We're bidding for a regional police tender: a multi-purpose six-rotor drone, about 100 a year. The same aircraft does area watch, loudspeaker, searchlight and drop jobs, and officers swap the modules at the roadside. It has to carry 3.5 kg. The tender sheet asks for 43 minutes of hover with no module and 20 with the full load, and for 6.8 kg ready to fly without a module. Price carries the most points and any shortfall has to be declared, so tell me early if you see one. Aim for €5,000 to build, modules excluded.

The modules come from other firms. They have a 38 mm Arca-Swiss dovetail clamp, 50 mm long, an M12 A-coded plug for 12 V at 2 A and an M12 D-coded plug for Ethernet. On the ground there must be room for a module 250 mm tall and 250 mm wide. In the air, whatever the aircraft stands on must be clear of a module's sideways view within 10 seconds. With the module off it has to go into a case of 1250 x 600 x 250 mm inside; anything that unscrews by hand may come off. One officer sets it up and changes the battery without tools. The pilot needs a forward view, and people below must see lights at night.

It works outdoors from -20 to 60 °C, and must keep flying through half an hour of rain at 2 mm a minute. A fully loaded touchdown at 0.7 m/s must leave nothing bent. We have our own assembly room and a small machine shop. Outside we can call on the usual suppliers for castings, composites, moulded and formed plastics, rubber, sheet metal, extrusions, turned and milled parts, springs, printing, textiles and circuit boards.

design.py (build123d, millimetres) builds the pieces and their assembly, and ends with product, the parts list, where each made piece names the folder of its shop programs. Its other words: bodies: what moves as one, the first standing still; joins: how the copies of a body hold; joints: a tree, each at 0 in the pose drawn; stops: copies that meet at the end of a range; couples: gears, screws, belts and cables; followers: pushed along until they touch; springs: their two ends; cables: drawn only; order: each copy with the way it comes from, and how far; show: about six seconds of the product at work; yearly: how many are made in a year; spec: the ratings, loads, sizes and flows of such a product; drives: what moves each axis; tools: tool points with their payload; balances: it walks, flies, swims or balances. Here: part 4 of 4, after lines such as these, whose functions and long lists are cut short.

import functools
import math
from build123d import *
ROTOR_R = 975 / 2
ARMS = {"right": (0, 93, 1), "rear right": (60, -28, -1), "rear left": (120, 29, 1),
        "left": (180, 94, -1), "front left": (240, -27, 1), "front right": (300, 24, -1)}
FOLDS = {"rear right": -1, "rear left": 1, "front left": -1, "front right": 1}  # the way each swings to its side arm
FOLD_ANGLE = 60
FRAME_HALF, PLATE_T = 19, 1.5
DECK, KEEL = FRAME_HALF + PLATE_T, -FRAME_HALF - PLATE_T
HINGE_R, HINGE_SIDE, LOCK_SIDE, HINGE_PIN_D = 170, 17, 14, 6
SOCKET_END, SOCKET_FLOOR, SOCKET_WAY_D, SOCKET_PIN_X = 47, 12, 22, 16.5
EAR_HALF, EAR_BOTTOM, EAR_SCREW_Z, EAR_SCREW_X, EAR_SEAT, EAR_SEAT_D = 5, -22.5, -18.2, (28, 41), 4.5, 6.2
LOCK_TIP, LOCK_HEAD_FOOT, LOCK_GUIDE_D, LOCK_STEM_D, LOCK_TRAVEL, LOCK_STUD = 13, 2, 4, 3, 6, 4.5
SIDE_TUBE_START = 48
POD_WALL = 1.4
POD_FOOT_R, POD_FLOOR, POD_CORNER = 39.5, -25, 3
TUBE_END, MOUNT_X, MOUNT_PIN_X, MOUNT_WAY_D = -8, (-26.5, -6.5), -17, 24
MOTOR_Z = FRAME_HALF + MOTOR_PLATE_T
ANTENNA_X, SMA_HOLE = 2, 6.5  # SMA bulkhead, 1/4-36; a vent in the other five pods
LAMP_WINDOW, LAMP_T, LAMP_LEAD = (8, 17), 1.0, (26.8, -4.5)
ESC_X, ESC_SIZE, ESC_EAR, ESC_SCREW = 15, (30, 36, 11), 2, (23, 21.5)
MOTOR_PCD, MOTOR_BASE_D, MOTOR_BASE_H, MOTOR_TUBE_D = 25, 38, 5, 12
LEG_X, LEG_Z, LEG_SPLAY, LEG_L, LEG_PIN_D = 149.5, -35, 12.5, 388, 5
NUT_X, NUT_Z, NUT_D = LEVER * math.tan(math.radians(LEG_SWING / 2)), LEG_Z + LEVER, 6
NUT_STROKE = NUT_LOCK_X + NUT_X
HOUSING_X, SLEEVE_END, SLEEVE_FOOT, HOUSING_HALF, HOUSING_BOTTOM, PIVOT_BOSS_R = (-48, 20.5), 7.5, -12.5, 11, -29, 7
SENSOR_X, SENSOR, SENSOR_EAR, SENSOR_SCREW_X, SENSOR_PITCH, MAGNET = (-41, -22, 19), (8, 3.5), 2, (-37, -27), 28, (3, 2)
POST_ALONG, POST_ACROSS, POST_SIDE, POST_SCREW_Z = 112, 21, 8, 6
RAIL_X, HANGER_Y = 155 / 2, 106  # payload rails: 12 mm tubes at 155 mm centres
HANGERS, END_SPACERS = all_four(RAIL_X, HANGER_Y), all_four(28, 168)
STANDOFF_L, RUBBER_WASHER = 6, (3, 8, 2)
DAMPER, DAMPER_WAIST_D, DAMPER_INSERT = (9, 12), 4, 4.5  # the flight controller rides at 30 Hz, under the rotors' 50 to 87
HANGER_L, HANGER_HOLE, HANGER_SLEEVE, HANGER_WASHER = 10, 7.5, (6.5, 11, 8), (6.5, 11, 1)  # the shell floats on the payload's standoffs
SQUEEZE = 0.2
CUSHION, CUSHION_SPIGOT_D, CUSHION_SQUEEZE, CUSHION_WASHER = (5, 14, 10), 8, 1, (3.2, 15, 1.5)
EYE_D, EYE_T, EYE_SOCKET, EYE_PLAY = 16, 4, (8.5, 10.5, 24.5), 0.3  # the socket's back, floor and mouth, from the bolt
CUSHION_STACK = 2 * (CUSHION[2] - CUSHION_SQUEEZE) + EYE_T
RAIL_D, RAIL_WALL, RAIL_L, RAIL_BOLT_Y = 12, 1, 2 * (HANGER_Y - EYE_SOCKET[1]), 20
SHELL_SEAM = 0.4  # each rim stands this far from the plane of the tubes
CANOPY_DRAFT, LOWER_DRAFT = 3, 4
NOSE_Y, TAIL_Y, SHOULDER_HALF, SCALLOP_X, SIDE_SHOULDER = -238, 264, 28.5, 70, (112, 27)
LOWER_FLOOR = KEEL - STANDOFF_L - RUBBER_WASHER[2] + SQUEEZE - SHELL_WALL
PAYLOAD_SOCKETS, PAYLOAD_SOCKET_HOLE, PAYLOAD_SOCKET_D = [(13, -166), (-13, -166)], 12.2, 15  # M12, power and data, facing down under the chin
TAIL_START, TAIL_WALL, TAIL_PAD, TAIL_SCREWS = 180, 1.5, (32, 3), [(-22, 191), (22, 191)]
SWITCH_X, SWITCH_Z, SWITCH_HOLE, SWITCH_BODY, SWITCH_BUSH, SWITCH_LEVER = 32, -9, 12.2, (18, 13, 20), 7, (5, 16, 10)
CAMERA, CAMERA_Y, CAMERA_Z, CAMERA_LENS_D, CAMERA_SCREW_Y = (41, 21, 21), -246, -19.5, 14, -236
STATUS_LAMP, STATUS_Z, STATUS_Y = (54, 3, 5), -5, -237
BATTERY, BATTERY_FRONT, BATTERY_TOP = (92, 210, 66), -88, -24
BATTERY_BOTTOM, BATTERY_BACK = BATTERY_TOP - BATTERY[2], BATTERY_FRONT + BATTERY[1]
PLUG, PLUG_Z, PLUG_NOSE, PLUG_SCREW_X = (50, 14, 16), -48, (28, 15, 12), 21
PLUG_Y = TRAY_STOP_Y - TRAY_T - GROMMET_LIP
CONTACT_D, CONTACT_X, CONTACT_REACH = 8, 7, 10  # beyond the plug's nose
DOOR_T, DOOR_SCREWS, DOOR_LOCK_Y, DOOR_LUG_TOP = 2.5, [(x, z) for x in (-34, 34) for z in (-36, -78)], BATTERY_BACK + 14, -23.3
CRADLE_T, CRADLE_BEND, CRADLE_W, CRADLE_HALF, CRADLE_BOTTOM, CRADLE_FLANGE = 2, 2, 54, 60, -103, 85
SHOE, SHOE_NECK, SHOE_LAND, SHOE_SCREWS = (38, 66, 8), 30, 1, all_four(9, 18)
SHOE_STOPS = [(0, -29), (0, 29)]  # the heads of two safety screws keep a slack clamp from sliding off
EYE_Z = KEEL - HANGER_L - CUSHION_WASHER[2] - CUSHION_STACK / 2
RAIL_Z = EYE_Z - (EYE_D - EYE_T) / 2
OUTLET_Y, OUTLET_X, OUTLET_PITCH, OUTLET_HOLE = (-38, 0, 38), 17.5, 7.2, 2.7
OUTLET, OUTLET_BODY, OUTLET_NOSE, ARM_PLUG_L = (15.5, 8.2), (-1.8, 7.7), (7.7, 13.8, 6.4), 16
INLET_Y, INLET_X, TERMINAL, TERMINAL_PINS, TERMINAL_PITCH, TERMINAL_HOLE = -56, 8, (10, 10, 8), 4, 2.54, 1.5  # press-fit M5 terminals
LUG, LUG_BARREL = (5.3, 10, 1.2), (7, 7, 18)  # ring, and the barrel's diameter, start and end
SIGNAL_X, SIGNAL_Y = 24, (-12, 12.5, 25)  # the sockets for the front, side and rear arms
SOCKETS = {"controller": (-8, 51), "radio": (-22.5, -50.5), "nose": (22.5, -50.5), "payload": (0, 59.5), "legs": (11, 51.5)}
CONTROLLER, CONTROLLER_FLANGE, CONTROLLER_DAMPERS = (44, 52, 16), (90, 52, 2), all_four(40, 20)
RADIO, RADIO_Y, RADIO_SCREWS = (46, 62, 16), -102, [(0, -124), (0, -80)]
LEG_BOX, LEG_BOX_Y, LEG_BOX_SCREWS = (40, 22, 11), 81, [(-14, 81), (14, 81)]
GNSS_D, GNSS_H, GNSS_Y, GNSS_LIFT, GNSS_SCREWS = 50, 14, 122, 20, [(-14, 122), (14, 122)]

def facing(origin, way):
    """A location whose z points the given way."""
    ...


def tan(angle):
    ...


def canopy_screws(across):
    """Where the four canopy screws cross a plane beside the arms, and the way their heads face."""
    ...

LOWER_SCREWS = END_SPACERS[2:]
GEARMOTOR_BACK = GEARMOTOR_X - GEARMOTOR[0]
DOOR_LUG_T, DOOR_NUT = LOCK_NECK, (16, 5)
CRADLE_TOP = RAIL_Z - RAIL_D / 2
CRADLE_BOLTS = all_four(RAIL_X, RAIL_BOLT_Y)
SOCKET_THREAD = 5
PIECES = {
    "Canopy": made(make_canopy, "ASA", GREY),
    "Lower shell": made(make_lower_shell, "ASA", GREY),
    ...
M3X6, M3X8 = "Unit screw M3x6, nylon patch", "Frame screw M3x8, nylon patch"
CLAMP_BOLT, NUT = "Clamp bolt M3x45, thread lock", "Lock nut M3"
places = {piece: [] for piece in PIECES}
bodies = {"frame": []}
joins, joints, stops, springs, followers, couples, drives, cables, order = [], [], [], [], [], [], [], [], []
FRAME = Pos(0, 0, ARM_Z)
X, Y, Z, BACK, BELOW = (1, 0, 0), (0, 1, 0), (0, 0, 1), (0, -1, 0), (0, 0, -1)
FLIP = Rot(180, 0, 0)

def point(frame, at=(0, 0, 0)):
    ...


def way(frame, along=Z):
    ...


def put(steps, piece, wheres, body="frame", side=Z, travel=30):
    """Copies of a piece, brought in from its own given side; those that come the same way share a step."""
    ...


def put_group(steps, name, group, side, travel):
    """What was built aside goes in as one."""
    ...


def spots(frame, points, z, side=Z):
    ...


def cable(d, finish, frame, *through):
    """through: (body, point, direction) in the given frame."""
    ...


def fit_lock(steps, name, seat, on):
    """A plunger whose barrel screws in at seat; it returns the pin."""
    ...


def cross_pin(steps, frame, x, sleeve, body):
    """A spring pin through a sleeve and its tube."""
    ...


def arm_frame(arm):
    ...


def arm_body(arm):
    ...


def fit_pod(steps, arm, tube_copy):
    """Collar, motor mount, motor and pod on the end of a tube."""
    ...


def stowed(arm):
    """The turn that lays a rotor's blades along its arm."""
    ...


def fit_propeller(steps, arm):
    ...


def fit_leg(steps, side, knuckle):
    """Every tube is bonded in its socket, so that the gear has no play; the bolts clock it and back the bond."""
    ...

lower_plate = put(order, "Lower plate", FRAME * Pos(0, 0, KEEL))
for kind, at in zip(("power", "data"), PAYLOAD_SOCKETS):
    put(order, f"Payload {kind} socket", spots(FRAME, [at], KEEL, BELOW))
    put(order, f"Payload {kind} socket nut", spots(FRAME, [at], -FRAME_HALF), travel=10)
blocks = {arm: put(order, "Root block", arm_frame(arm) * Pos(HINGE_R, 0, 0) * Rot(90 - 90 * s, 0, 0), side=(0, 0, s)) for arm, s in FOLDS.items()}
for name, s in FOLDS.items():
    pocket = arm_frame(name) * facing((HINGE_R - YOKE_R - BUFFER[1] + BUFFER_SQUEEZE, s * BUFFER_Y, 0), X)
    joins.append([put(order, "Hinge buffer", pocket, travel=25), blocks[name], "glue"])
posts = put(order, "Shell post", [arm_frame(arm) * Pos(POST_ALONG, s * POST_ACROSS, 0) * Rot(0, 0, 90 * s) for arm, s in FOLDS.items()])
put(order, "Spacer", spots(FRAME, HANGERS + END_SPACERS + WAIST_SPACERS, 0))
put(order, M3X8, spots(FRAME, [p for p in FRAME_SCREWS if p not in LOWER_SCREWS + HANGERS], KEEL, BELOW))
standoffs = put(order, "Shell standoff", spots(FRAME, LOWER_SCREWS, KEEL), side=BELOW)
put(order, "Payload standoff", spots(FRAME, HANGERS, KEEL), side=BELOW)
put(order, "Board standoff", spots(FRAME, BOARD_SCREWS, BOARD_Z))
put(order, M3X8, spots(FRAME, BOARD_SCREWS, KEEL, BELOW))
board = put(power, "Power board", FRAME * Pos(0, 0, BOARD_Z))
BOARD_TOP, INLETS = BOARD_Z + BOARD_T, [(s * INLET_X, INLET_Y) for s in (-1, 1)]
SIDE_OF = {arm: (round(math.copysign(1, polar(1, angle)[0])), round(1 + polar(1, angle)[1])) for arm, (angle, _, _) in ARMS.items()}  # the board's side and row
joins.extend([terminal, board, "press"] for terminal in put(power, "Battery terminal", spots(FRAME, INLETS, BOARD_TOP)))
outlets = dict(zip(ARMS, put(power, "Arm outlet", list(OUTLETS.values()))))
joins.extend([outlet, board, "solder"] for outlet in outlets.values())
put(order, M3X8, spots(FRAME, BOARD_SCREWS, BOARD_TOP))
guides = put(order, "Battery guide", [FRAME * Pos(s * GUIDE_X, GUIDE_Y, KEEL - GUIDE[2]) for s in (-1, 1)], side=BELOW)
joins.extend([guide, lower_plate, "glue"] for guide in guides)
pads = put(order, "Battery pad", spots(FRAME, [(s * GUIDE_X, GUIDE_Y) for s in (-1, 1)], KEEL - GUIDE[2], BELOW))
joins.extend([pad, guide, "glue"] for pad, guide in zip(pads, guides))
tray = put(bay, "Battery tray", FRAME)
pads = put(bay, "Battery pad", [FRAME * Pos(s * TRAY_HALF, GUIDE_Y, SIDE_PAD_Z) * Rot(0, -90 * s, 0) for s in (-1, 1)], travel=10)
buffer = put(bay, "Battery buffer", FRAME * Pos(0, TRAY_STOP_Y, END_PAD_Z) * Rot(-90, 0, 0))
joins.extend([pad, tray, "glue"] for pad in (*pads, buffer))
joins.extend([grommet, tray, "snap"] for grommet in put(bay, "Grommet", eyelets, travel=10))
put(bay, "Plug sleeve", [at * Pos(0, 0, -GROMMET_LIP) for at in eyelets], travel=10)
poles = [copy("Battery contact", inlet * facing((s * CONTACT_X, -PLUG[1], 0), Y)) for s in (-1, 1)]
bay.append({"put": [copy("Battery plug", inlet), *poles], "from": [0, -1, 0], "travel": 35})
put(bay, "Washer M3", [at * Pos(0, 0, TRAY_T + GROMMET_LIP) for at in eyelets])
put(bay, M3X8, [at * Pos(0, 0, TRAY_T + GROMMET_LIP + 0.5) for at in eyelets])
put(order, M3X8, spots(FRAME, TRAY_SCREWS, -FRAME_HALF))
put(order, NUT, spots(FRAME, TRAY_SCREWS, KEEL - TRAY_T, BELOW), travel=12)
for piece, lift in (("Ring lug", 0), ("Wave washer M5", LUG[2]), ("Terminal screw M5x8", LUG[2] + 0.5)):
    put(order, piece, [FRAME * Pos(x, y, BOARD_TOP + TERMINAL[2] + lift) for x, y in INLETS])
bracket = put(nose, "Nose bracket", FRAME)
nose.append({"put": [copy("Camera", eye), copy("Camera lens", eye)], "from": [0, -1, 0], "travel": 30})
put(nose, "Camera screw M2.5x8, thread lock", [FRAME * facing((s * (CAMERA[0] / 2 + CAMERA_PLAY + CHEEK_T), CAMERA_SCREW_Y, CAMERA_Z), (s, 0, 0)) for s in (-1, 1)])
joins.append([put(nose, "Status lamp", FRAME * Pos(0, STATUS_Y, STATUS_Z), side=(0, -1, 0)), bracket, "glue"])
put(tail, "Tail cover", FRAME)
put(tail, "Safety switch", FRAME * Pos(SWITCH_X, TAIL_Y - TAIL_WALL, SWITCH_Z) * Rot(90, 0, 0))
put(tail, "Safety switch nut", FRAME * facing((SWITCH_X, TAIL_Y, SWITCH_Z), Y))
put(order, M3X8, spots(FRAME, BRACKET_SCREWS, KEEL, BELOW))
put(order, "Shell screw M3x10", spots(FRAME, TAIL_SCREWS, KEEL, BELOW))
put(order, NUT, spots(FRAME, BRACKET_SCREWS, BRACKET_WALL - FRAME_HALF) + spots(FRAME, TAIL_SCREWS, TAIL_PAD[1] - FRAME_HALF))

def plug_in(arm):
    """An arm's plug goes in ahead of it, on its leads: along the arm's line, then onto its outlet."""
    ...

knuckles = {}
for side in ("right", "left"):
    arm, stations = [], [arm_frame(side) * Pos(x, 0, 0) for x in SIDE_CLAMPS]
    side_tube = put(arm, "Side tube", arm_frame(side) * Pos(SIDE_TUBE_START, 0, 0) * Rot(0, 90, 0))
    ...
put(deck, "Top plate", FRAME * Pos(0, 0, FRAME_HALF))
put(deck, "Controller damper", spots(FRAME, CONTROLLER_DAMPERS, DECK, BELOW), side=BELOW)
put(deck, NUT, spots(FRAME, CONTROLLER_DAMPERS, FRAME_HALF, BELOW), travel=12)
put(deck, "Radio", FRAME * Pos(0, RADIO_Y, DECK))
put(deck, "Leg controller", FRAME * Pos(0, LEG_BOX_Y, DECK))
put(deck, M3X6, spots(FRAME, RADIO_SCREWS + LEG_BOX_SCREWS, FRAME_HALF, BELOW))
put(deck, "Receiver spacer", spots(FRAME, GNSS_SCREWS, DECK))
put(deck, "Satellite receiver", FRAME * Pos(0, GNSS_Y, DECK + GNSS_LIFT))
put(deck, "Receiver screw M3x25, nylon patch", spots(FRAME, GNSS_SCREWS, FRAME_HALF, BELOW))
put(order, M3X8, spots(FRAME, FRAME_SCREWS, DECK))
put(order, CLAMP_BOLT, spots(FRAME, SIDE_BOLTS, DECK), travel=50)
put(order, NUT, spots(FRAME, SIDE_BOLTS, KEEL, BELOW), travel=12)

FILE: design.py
# the folding arms
for name, s in FOLDS.items():
    arm, hinge, body = [], arm_frame(name) * Pos(HINGE_R, 0, 0), arm_body(name)
    socket = put(arm, "Arm socket CCW" if s > 0 else "Arm socket CW", hinge, body)
    joins.append([put(arm, "Hinge liner", hinge * facing((SOCKET_FLOOR, 0, 0), X), body, travel=60), socket, "press"])
    folding_tube = put(arm, "Folding tube", hinge * Pos(SOCKET_FLOOR, 0, 0) * Rot(0, 90, 0), body, travel=45)
    cross_pin(arm, hinge, SOCKET_PIN_X, socket, body)
    put(arm, "Socket screw M3x12, thread lock", [hinge * facing((x, -s * EAR_SEAT, EAR_SCREW_Z), (0, -s, 0)) for x in EAR_SCREW_X], body)
    joins.append([socket, folding_tube, "clamp"])
    fit_pod(arm, name, folding_tube)
    plug_in(name)
    put_group(order, body, arm, way(hinge, X), 45)
    put(order, "Hinge pin", hinge * Pos(0, s * HINGE_SIDE, DECK), travel=55)
    put(order, "Lock nut M4", hinge * Pos(0, s * HINGE_SIDE, KEEL) * FLIP, travel=12)
    lock_pin = fit_lock(order, name, hinge * Pos(0, -s * LOCK_SIDE, KEEL), "frame")
    # the plunger holds the arm open, and folded
    joints.append({"name": f"{name} fold", "type": "hinge", "on": "frame", "moves": body, "at": point(hinge, (0, s * HINGE_SIDE, 0)), "axis": [0, 0, s],
                   "range": [0, FOLD_ANGLE], "after": {f"{name} lock": LOCK_TRAVEL, **stowed(name), **stowed(name.split()[1])}, "holds_by": [lock_pin, socket]})
    stops.extend({"joint": f"{name} fold", "at": at, "between": [socket, blocks[name]]} for at in (0, FOLD_ANGLE))

# the flight controller closes the hatch once every arm is plugged in
CONTROLLER_Z = DECK + DAMPER[1]
put(order, "Flight controller", FRAME * Pos(0, 0, CONTROLLER_Z))
put(order, M3X6, spots(FRAME, CONTROLLER_DAMPERS, CONTROLLER_Z + CONTROLLER_FLANGE[2]))

# shells and payload mount
washer_t = RUBBER_WASHER[2]
pads = put(order, "Rubber washer", spots(FRAME, LOWER_SCREWS, KEEL - STANDOFF_L, BELOW))
joins.extend([pad, standoff_copy, "glue"] for pad, standoff_copy in zip(pads, standoffs))
joins.extend([sleeve, lower_plate, "glue"] for sleeve in put(order, "Shell sleeve", spots(FRAME, HANGERS, KEEL, BELOW)))
put(order, "Lower shell", FRAME, side=BELOW, travel=110)
put(order, "Rubber washer", spots(FRAME, LOWER_SCREWS, LOWER_FLOOR + SQUEEZE, BELOW))
put(order, M3X8, spots(FRAME, LOWER_SCREWS, LOWER_FLOOR + SQUEEZE - washer_t, BELOW))
put(order, "Shell washer", spots(FRAME, HANGERS, KEEL - HANGER_L), side=BELOW)
mount = []
put(mount, "Payload cradle", FRAME)

shoe = put(mount, "Payload shoe", FRAME * Pos(0, 0, CRADLE_BOTTOM - CRADLE_T - SHOE[2]), side=BELOW)
put(mount, M3X8, spots(FRAME, SHOE_SCREWS, CRADLE_BOTTOM))
put(mount, "Safety screw M3x6, thread lock", spots(FRAME, SHOE_STOPS, CRADLE_BOTTOM - CRADLE_T - SHOE[2], BELOW))
rails = {s: put(mount, "Payload rail", FRAME * Pos(s * RAIL_X, RAIL_L / 2, RAIL_Z) * Rot(90, 0, 0), side=Y) for s in (-1, 1)}
put(mount, "Bolt M3x20", spots(FRAME, CRADLE_BOLTS, RAIL_Z + RAIL_D / 2))
put(mount, NUT, spots(FRAME, CRADLE_BOLTS, CRADLE_TOP - CRADLE_T, BELOW), travel=12)
eyes = put(mount, "Rail eye", [FRAME * Pos(x, y, EYE_Z) * Rot(0, 0, 180 * (y > 0)) for x, y in HANGERS], side=BACK)
joins.extend([eye, rails[math.copysign(1, x)], "glue"] for eye, (x, _) in zip(eyes, HANGERS))
put(mount, "Payload cushion", spots(FRAME, HANGERS, EYE_Z + EYE_T / 2) + spots(FRAME, HANGERS, EYE_Z - EYE_T / 2, BELOW), travel=10)
put(mount, "Cushion sleeve", spots(FRAME, HANGERS, EYE_Z - CUSHION_STACK / 2))
put(mount, "Cushion washer", spots(FRAME, HANGERS, EYE_Z + CUSHION_STACK / 2), travel=10)
put_group(order, "payload mount", mount, BELOW, 70)
put(order, "Cushion washer", spots(FRAME, HANGERS, EYE_Z - CUSHION_STACK / 2, BELOW), travel=10)
put(order, "Hanger bolt M3x30, thread lock", spots(FRAME, HANGERS, EYE_Z - CUSHION_STACK / 2 - CUSHION_WASHER[2], BELOW), travel=40)
wall_outside = SHOULDER_HALF - (POST_SCREW_Z - SHELL_SEAM) * tan(CANOPY_DRAFT) - SQUEEZE
pads = put(order, "Rubber washer", [FRAME * facing(p, w) for p, w in canopy_screws(POST_ACROSS + POST_SIDE / 2)])
joins.extend([pad, post, "glue"] for pad, post in zip(pads, posts))
put(order, "Canopy", FRAME, travel=75)
put(order, "Rubber washer", [FRAME * facing(p, w) for p, w in canopy_screws(wall_outside)], travel=10)
put(order, "Shell screw M3x12, nylon patch", [FRAME * facing(p, w) for p, w in canopy_screws(wall_outside + washer_t)], travel=15)

# legs, propellers and battery
for side in ("right", "left"):
    fit_leg(order, side, knuckles[side])
for name in ARMS:
    fit_propeller(order, name)
pack = []
battery = put(pack, "Battery", FRAME, "battery")
put(pack, "Battery door", FRAME, "battery", Y)
put(pack, M3X8, [FRAME * facing((x, BATTERY_BACK + DOOR_T, z), Y) for x, z in DOOR_SCREWS], "battery")
put(pack, "Door nut", FRAME * Pos(0, DOOR_LOCK_Y, DOOR_LUG_TOP - DOOR_NUT[1]), "battery", travel=8)
put_group(order, "battery", pack, Y, BATTERY[1] + 10)
door_pin = fit_lock(order, "battery", FRAME * Pos(0, DOOR_LOCK_Y, DOOR_LUG_TOP - DOOR_LUG_T), "battery")
joints.append({"name": "battery slide", "type": "slide", "on": "frame", "moves": "battery", "at": point(FRAME, (0, 0, BATTERY_BOTTOM)), "axis": Y,
               "range": [0, BATTERY[1]], "comes_out": True, "after": {"battery lock": LOCK_TRAVEL}, "holds_by": [door_pin, lower_plate]})
stops.append({"joint": "battery slide", "at": 0, "between": [battery, buffer]})

# Supply and wiring
#   22.2 V, 55 A in loaded hover, 176 A peak: battery -> 200 A anti-spark plug -> two 8 AWG leads -> ring lugs on the power board -> six XT60 outlets
#     -> two 14 AWG wires in each arm (30 A peak) -> speed controller -> three phase leads -> motor (no brake, no encoder)
#   Four 3 A converters on the power board, each behind its own fuse, so that no fault outside the frame reaches the radio or the flight controller:
#     12 V, 0.9 A: radio, camera and status lamp
#     5 V, 0.8 A: flight controller (six throttle signals, their current telemetry, the leg and payload signals, voltage) -> satellite receiver
#     12 V, 2.2 A: leg controller -> two-core leads to the gearmotors and four-core leads to the end sensors (no encoder);
#       through a further fuse, the lamps (each arm's four-core cable: 12 V, return, throttle, telemetry)
#     12 V, 2 A: payload power socket, which also has the battery's 22.2 V (both behind one 4 A fuse), two returns and a control signal
#   Payload data socket: Ethernet to the radio, for the payload's video and commands
#   Stop: a radio command disarms the speed controllers, and drawing the battery cuts every rail.
#   Safety switch in the tail -> flight controller, which sends no throttle while it is at safe, and ignores it in flight;
#     after a landing it sends none until the switch has been to safe and back to live
#   The signal and lamp leads end in keyed JST plugs, and a braided sleeve covers each arm's leads at the fold; neither is drawn
F = "frame"
OUTLET_Z, OUTLET_FACE = BOARD_TOP + OUTLET[1] / 2, OUTLET_X + OUTLET_BODY[1] + ARM_PLUG_L
POWER_LANE_Z, SIGNAL_LANE_Z, AERIAL_LANE_Z = 5, 8.3, -5  # in the tubes, past their pins and bolts
ESC_FACE, ESC_BOTTOM, ESC_WIRE_RISE = ESC_X - ESC_SIZE[0] / 2, FRAME_HALF - ESC_EAR - ESC_SIZE[2], 3


def wire_arm(arm):
    frame, body = arm_frame(arm), arm_body(arm)
    pod, to_arm = frame * Pos(ROTOR_R, 0, 0), Rot(0, 0, -ARMS[arm][0])
    sx, row = SIDE_OF[arm]

    def local(at, along):
        return F, tuple((to_arm * Pos(at)).position), tuple((to_arm * Pos(along)).position)

    for d, finish, lane in ((3.2, "red rubber", 1), (3.2, "black rubber", -1), (2.6, "grey rubber", 0)):  # red on the XT60's plus pole, black on its minus
        y, z = lane * OUTLET_PITCH / 2, POWER_LANE_Z if lane else SIGNAL_LANE_Z
        if lane:
            start = [local((sx * OUTLET_FACE, OUTLET_Y[row] + sx * y, OUTLET_Z), (sx, 0, 0))]
        else:
            start = [local((sx * SIGNAL_X, SIGNAL_Y[row], BOARD_TOP), Z)]
        if arm in FOLDS:  # a bow inside the frame gives up the 21 mm that the fold takes
            s = FOLDS[arm]
            run = [(F, (90, y + 12 * s, z), (1, -0.25 * s, 0)), (F, (113, y - 20 * s, z), X), (F, (HINGE_R - 18, y, z), X), (body, (HINGE_R + 13, y, z), X)]
        else:
            run = [(F, (SIDE_TUBE_START + 14, y, z) if lane else (SIDE_TUBE_START - 2, y, z), X), (F, (LEG_X + 20, y, z), X)]
        end = [(body, (ROTOR_R - 70, y, z), X), (body, (ROTOR_R + MOUNT_PIN_X, y, z), X), (body, (ROTOR_R + ESC_FACE, y, z + ESC_WIRE_RISE), X)]
        cable(d, finish, frame, *start, *run, *end)
    for x in (3, 6, 9):  # phase leads, round the motor plate's edge
        edge, low, high = ESC_SIZE[1] / 2, FRAME_HALF - 8.5, MOTOR_Z + 2.5
        cable(2.6, "black rubber", pod, (body, (x, edge, low), Y), (body, (x, edge + 8, (low + high) / 2), Z),
              (body, (x, math.sqrt((MOTOR_BASE_D / 2) ** 2 - x * x), high), BACK))
    for s, finish in ((-1, "red rubber"), (1, "black rubber")):  # lamp leads
        y = 2 * s - LAMP_LEAD[1]
        cable(1.3, finish, pod, (body, (ESC_X + 10, y, ESC_BOTTOM), BELOW), (body, (LAMP_LEAD[0], y, POD_FLOOR + POD_WALL + LAMP_T), BELOW))


for name in ARMS:
    wire_arm(name)
for s, finish in ((-1, "red rubber"), (1, "black rubber")):  # battery leads
    x = s * CONTACT_X
    cable(5.5, finish, FRAME, (F, (x, PLUG_Y - PLUG[1], PLUG_Z), BACK), (F, (x, -129, -26), Z), (F, (x, -104, 7), (0, 1, 0.25)),
          (F, (s * INLET_X, INLET_Y - LUG_BARREL[2], BOARD_TOP + TERMINAL[2] + LUG_BARREL[0] / 2), Y))
LID = DECK + 7
cable(3, "grey rubber", FRAME, (F, (*SOCKETS["controller"], BOARD_TOP), Z), (F, (-8, 50, DECK + 4), Z), (F, (-8, CONTROLLER[1] / 2, CONTROLLER_Z + 8), BACK))  # flight controller
cable(2.6, "grey rubber", FRAME, (F, (*SOCKETS["radio"], BOARD_TOP), Z), (F, (-18, -54, DECK - 3), Z), (F, (-14, RADIO_Y + RADIO[1] / 2, LID + 2), BACK))  # radio supply
cable(2.2, "black rubber", FRAME, (F, (6, -CONTROLLER[1] / 2, CONTROLLER_Z + 8), BACK), (F, (6, RADIO_Y + RADIO[1] / 2, LID + 2), BACK))  # radio data
cable(2.6, "grey rubber", FRAME, (F, (*SOCKETS["legs"], BOARD_TOP), Z), (F, (11, 53, DECK - 4), Z), (F, (11, LEG_BOX_Y - LEG_BOX[1] / 2, LID), Y))  # leg controller
cable(2.2, "black rubber", FRAME, (F, (0, CONTROLLER[1] / 2, CONTROLLER_Z + 9), Y), (F, (0, GNSS_Y - GNSS_D / 2, DECK + GNSS_LIFT + 5), Y))  # satellite receiver
cable(2.2, "black rubber", FRAME, (F, (14, CONTROLLER[1] / 2, CONTROLLER_Z + 8), Y), (F, (SWITCH_X, 100, 38), Y), (F, (SWITCH_X, 150, 37), Y),
      (F, (SWITCH_X, 200, 12), (0, 0.5, -1)), (F, (SWITCH_X, TAIL_Y - TAIL_WALL - SWITCH_BODY[2], SWITCH_Z), Y))  # safety switch
for s in (1, -1):  # leg gearmotors and end sensors, through the plates' windows
    motor, sensor = (LEG_X + GEARMOTOR_BACK, 0, NUT_Z), (LEG_X + SENSOR_X[0], HOUSING_HALF + 1.2, NUT_Z)
    for k, (x, y, z) in enumerate((motor, sensor)):
        cable(2.2, "black rubber", FRAME, (F, (s * LEG_BOX[0] / 2, LEG_BOX_Y + 3 * k, LID), (s, 0, 0)), (F, (s * (43.5 + 2.5 * k), 72, LID + 1), BACK),
              (F, (s * (44.5 + 2.5 * k), 61, 14), BELOW), (F, (s * (47 + 3 * k), 52, -8), (s * 0.3, -1, -0.5)), (F, (s * (60 + 3 * k), 29, -13), (s * 0.6, -1, -0.1)),
              (F, (s * (68 + 3 * k), 12 + k, -16.3), (s * 0.3, -1, -0.1)), (F, (s * (75 + 2 * k), 1 + 4 * k, -22.5), (s, -0.3, -0.5)),
              (F, (s * 90, 7 * k, -23.2), (s, 0.3 * k, 0)), (F, (s * x, y, z), (s, 0, 0)))
cable(2.2, "black rubber", FRAME, (F, (5, RADIO_Y - RADIO[1] / 2, LID), BACK), (F, (5, -148, 16), BELOW), (F, (5, -175, -4), BACK),
      (F, (8, -205, -12.5), BACK), (F, (8, CAMERA_Y + CAMERA[1], -13.5), BACK))  # camera
cable(1.8, "white rubber", FRAME, (F, (*SOCKETS["nose"], BOARD_TOP), Z), (F, (20, -70, 15), BACK), (F, (18, -160, 11), BACK), (F, (0, -205, STATUS_Z), BACK),
      (F, (0, STATUS_Y, STATUS_Z), BACK))  # status lamp
(power_x, socket_y), (data_x, _) = PAYLOAD_SOCKETS
cable(3, "black rubber", FRAME, (F, (*SOCKETS["payload"], BOARD_TOP), Z), (F, (0, 42, 15), BACK), (F, (0, -95, 15), BACK), (F, (power_x, -148, 4), (0, -1, -0.3)),
      (F, (power_x, socket_y, KEEL + SOCKET_THREAD), BELOW))  # payload power
cable(3, "grey rubber", FRAME, (F, (data_x, RADIO_Y - RADIO[1] / 2, LID + 2), BACK), (F, (data_x, -150, 16), (0, -0.4, -1)),
      (F, (data_x, socket_y, KEEL + SOCKET_THREAD), BELOW))  # payload data
aerial, aerial_arm = arm_frame("front right"), arm_body("front right")
cable(1.8, "brown rubber", aerial, (F, tuple((Rot(0, 0, 60) * Pos(RADIO[0] / 2, RADIO_Y + 20, LID)).position), tuple((Rot(0, 0, 60) * Pos(X)).position)),
      (F, (106, -6, 14), (0.3, -0.5, -1)), (F, (120, -27, -5), X), (F, (HINGE_R - 18, 0, AERIAL_LANE_Z), X), (aerial_arm, (HINGE_R + 13, 0, AERIAL_LANE_Z), X),
      (aerial_arm, (ROTOR_R - 10, 0, AERIAL_LANE_Z), X), (aerial_arm, (ROTOR_R + ANTENNA_X, 0, POD_FLOOR + POD_WALL + 6), BELOW))  # coaxial cable to the antenna

if __name__ == "__main__":
    solids = {piece: maker() for piece, (maker, _) in PIECES.items()}

    def copies(piece):
        return [place * solids[piece] for place in places[piece]]

    assembly = Compound(children=[
        *copies("Canopy"),  # Canopy
        *copies("Lower shell"),  # Lower shell
        *copies("Tail cover"),  # Tail cover
        *copies("Nose bracket"),  # Nose bracket
        *copies("Top plate"),  # Top plate
        *copies("Lower plate"),  # Lower plate
        *copies("Spacer"),  # Spacer
        *copies("Shell post"),  # Shell post
        *copies("Half clamp"),  # Half clamp
        *copies("Root block"),  # Root block
        *copies("Arm socket CCW"),  # Arm socket CCW
        *copies("Arm socket CW"),  # Arm socket CW
        *copies("Hinge pin"),  # Hinge pin
        *copies("Lock barrel"),  # Lock barrel
        *copies("Lock pin"),  # Lock pin
        *copies("Lock spring"),  # Lock spring
        *copies("Lock knob"),  # Lock knob
        *copies("Side tube"),  # Side tube
        *copies("Folding tube"),  # Folding tube
        *copies("Collar"),  # Collar
        *copies("Motor mount"),  # Motor mount
        *copies("Motor plate"),  # Motor plate
        *copies("Pod top"),  # Pod top
        *copies("Pod bottom"),  # Pod bottom
        *copies("Lens"),  # Lens
        *copies("Lamp board"),  # Lamp board
        *copies("Propeller hub"),  # Propeller hub
        *copies("Hub strap"),  # Hub strap
        *copies("Blade bush"),  # Blade bush
        *copies("Propeller blade CCW"),  # Propeller blade CCW
        *copies("Propeller blade CW"),  # Propeller blade CW
        *copies("Leg housing"),  # Leg housing
        *copies("Motor carrier"),  # Motor carrier
        *copies("Leg knuckle"),  # Leg knuckle
        *copies("Leg pin"),  # Leg pin
        *copies("Barrel nut"),  # Barrel nut
        *copies("Strut"),  # Strut
        *copies("Skid"),  # Skid
        *copies("Tee"),  # Tee
        *copies("Skid cap"),  # Skid cap
        *copies("Battery tray"),  # Battery tray
        *copies("Battery guide"),  # Battery guide
        *copies("Battery door"),  # Battery door
        *copies("Payload rail"),  # Payload rail
        *copies("Rail eye"),  # Rail eye
        *copies("Payload cradle"),  # Payload cradle
        *copies("Payload shoe"),  # Payload shoe
        *copies("Power board"),  # Power board
        *copies("Motor base"),  # Motor base
        *copies("Motor stator"),  # Motor stator
        *copies("Motor bearing"),  # Motor bearing
        *copies("Motor bell"),  # Motor bell
        *copies("Speed controller"),  # Speed controller
        *copies("Leg gearmotor"),  # Leg gearmotor
        *copies("Lead screw"),  # Lead screw
        *copies("Thrust bearing inner ring"),  # Thrust bearing inner ring
        *copies("Thrust bearing outer ring"),  # Thrust bearing outer ring
        *copies("Thin nut M3, thread lock"),  # Thin nut M3, thread lock
        *copies("Tip bush"),  # Tip bush
        *copies("Nut magnet"),  # Nut magnet
        *copies("End sensor"),  # End sensor
        *copies("Battery"),  # Battery
        *copies("Battery plug"),  # Battery plug
        *copies("Battery contact"),  # Battery contact
        *copies("Battery terminal"),  # Battery terminal
        *copies("Ring lug"),  # Ring lug
        *copies("Battery pad"),  # Battery pad
        *copies("Battery buffer"),  # Battery buffer
        *copies("Plug sleeve"),  # Plug sleeve
        *copies("Grommet"),  # Grommet
        *copies("Hinge liner"),  # Hinge liner
        *copies("Hinge buffer"),  # Hinge buffer
        *copies("Tube grommet"),  # Tube grommet
        *copies("Clamp pin"),  # Clamp pin
        *copies("Cross pin"),  # Cross pin
        *copies("Arm outlet"),  # Arm outlet
        *copies("Arm plug"),  # Arm plug
        *copies("Flight controller"),  # Flight controller
        *copies("Satellite receiver"),  # Satellite receiver
        *copies("Radio"),  # Radio
        *copies("Leg controller"),  # Leg controller
        *copies("Camera"),  # Camera
        *copies("Camera lens"),  # Camera lens
        *copies("Status lamp"),  # Status lamp
        *copies("Antenna socket"),  # Antenna socket
        *copies("Antenna nut"),  # Antenna nut
        *copies("Antenna plug"),  # Antenna plug
        *copies("Safety switch"),  # Safety switch
        *copies("Safety switch nut"),  # Safety switch nut
        *copies("Antenna"),  # Antenna
        *copies("Payload power socket"),  # Payload power socket
        *copies("Payload power socket nut"),  # Payload power socket nut
        *copies("Payload data socket"),  # Payload data socket
        *copies("Payload data socket nut"),  # Payload data socket nut
        *copies("Controller damper"),  # Controller damper
        *copies("Payload cushion"),  # Payload cushion
        *copies("Cushion sleeve"),  # Cushion sleeve
        *copies("Cushion washer"),  # Cushion washer
        *copies("Shell standoff"),  # Shell standoff
        *copies("Payload standoff"),  # Payload standoff
        *copies("Board standoff"),  # Board standoff
        *copies("Shell sleeve"),  # Shell sleeve
        *copies("Shell washer"),  # Shell washer
        *copies("Receiver spacer"),  # Receiver spacer
        *copies("Rubber washer"),  # Rubber washer
        *copies("Blade washer"),  # Blade washer
        *copies("Blade spring washer"),  # Blade spring washer
        *copies("Washer M3"),  # Washer M3
        *copies("Wave washer M5"),  # Wave washer M5
        *copies("Lock nut M3"),  # Lock nut M3
        *copies("Door nut"),  # Door nut
        *copies("Lock nut M4"),  # Lock nut M4
        *copies("Unit screw M3x6, nylon patch"),  # Unit screw M3x6, nylon patch
        *copies("Frame screw M3x8, nylon patch"),  # Frame screw M3x8, nylon patch
        *copies("Shell screw M3x12, nylon patch"),  # Shell screw M3x12, nylon patch
        *copies("Shell screw M3x10"),  # Shell screw M3x10
        *copies("Blade screw M3x12, thread lock"),  # Blade screw M3x12, thread lock
        *copies("Hanger bolt M3x30, thread lock"),  # Hanger bolt M3x30, thread lock
        *copies("Safety screw M3x6, thread lock"),  # Safety screw M3x6, thread lock
        *copies("Terminal screw M5x8"),  # Terminal screw M5x8
        *copies("Bolt M3x20"),  # Bolt M3x20
        *copies("Receiver screw M3x25, nylon patch"),  # Receiver screw M3x25, nylon patch
        *copies("Bolt M3x25"),  # Bolt M3x25
        *copies("Bolt M3x35"),  # Bolt M3x35
        *copies("Bolt M3x40"),  # Bolt M3x40
        *copies("Clamp bolt M3x45, thread lock"),  # Clamp bolt M3x45, thread lock
        *copies("Hub screw M3x8, thread lock"),  # Hub screw M3x8, thread lock
        *copies("Socket screw M3x12, thread lock"),  # Socket screw M3x12, thread lock
        *copies("Motor screw M3x8, thread lock"),  # Motor screw M3x8, thread lock
        *copies("Small screw M2.5x6, thread lock"),  # Small screw M2.5x6, thread lock
        *copies("Camera screw M2.5x8, thread lock"),  # Camera screw M2.5x8, thread lock
        *copies("Pod screw"),  # Pod screw
    ])

ROTORS = [f"{arm} rotor" for arm in ARMS]
STOWED = {rotor: 2880 + angle for arm in ARMS for rotor, angle in stowed(arm).items()}
product = {
    "name": "Multi-purpose folding hexacopter drone",
    "yearly": 100,
    "pieces": {piece: words for piece, (_, words) in PIECES.items()},
    "bodies": bodies,
    "joins": joins,
    "joints": sorted(joints, key=lambda joint: (joint["on"] != "frame", "blade" in joint["name"])),
    "stops": stops,
    "springs": springs,
    "followers": followers,
    "couples": couples,
    "drives": drives,
    "tools": [{"on": shoe, "at": point(FRAME, (0, 0, CRADLE_BOTTOM - CRADLE_T - SHOE[2])), "payload_kg": 3.5}],
    "balances": True,
    "cables": cables,
    "order": order,
    "show": [{"move": dict.fromkeys(ROTORS, 540), "seconds": 1, "steady": True},
             {"move": {**dict.fromkeys(ROTORS, 1620), "right leg nut": NUT_STROKE, "left leg nut": NUT_STROKE}, "seconds": 1.8, "steady": True},
             {"move": {**dict.fromkeys(ROTORS, 2700), "right leg nut": 0, "left leg nut": 0}, "seconds": 1.8, "steady": True},
             {"move": STOWED, "seconds": 0.6},
             {"move": {f"{arm} lock": LOCK_TRAVEL for arm in FOLDS}, "seconds": 0.3},
             {"move": {f"{arm} fold": FOLD_ANGLE for arm in FOLDS}, "seconds": 1.2},
             {"move": {f"{arm} lock": 0 for arm in FOLDS}, "seconds": 0.2}],
    "spec": {"grams": 6800, "volts": 22.2, "watts": 750, "run_hours": 43 / 60, "use": "outdoor", "celsius": [-20, 60], "rpm": 3100,
             "loads": [{"on": shoe, "newtons": 35, "way": BELOW}]},
}
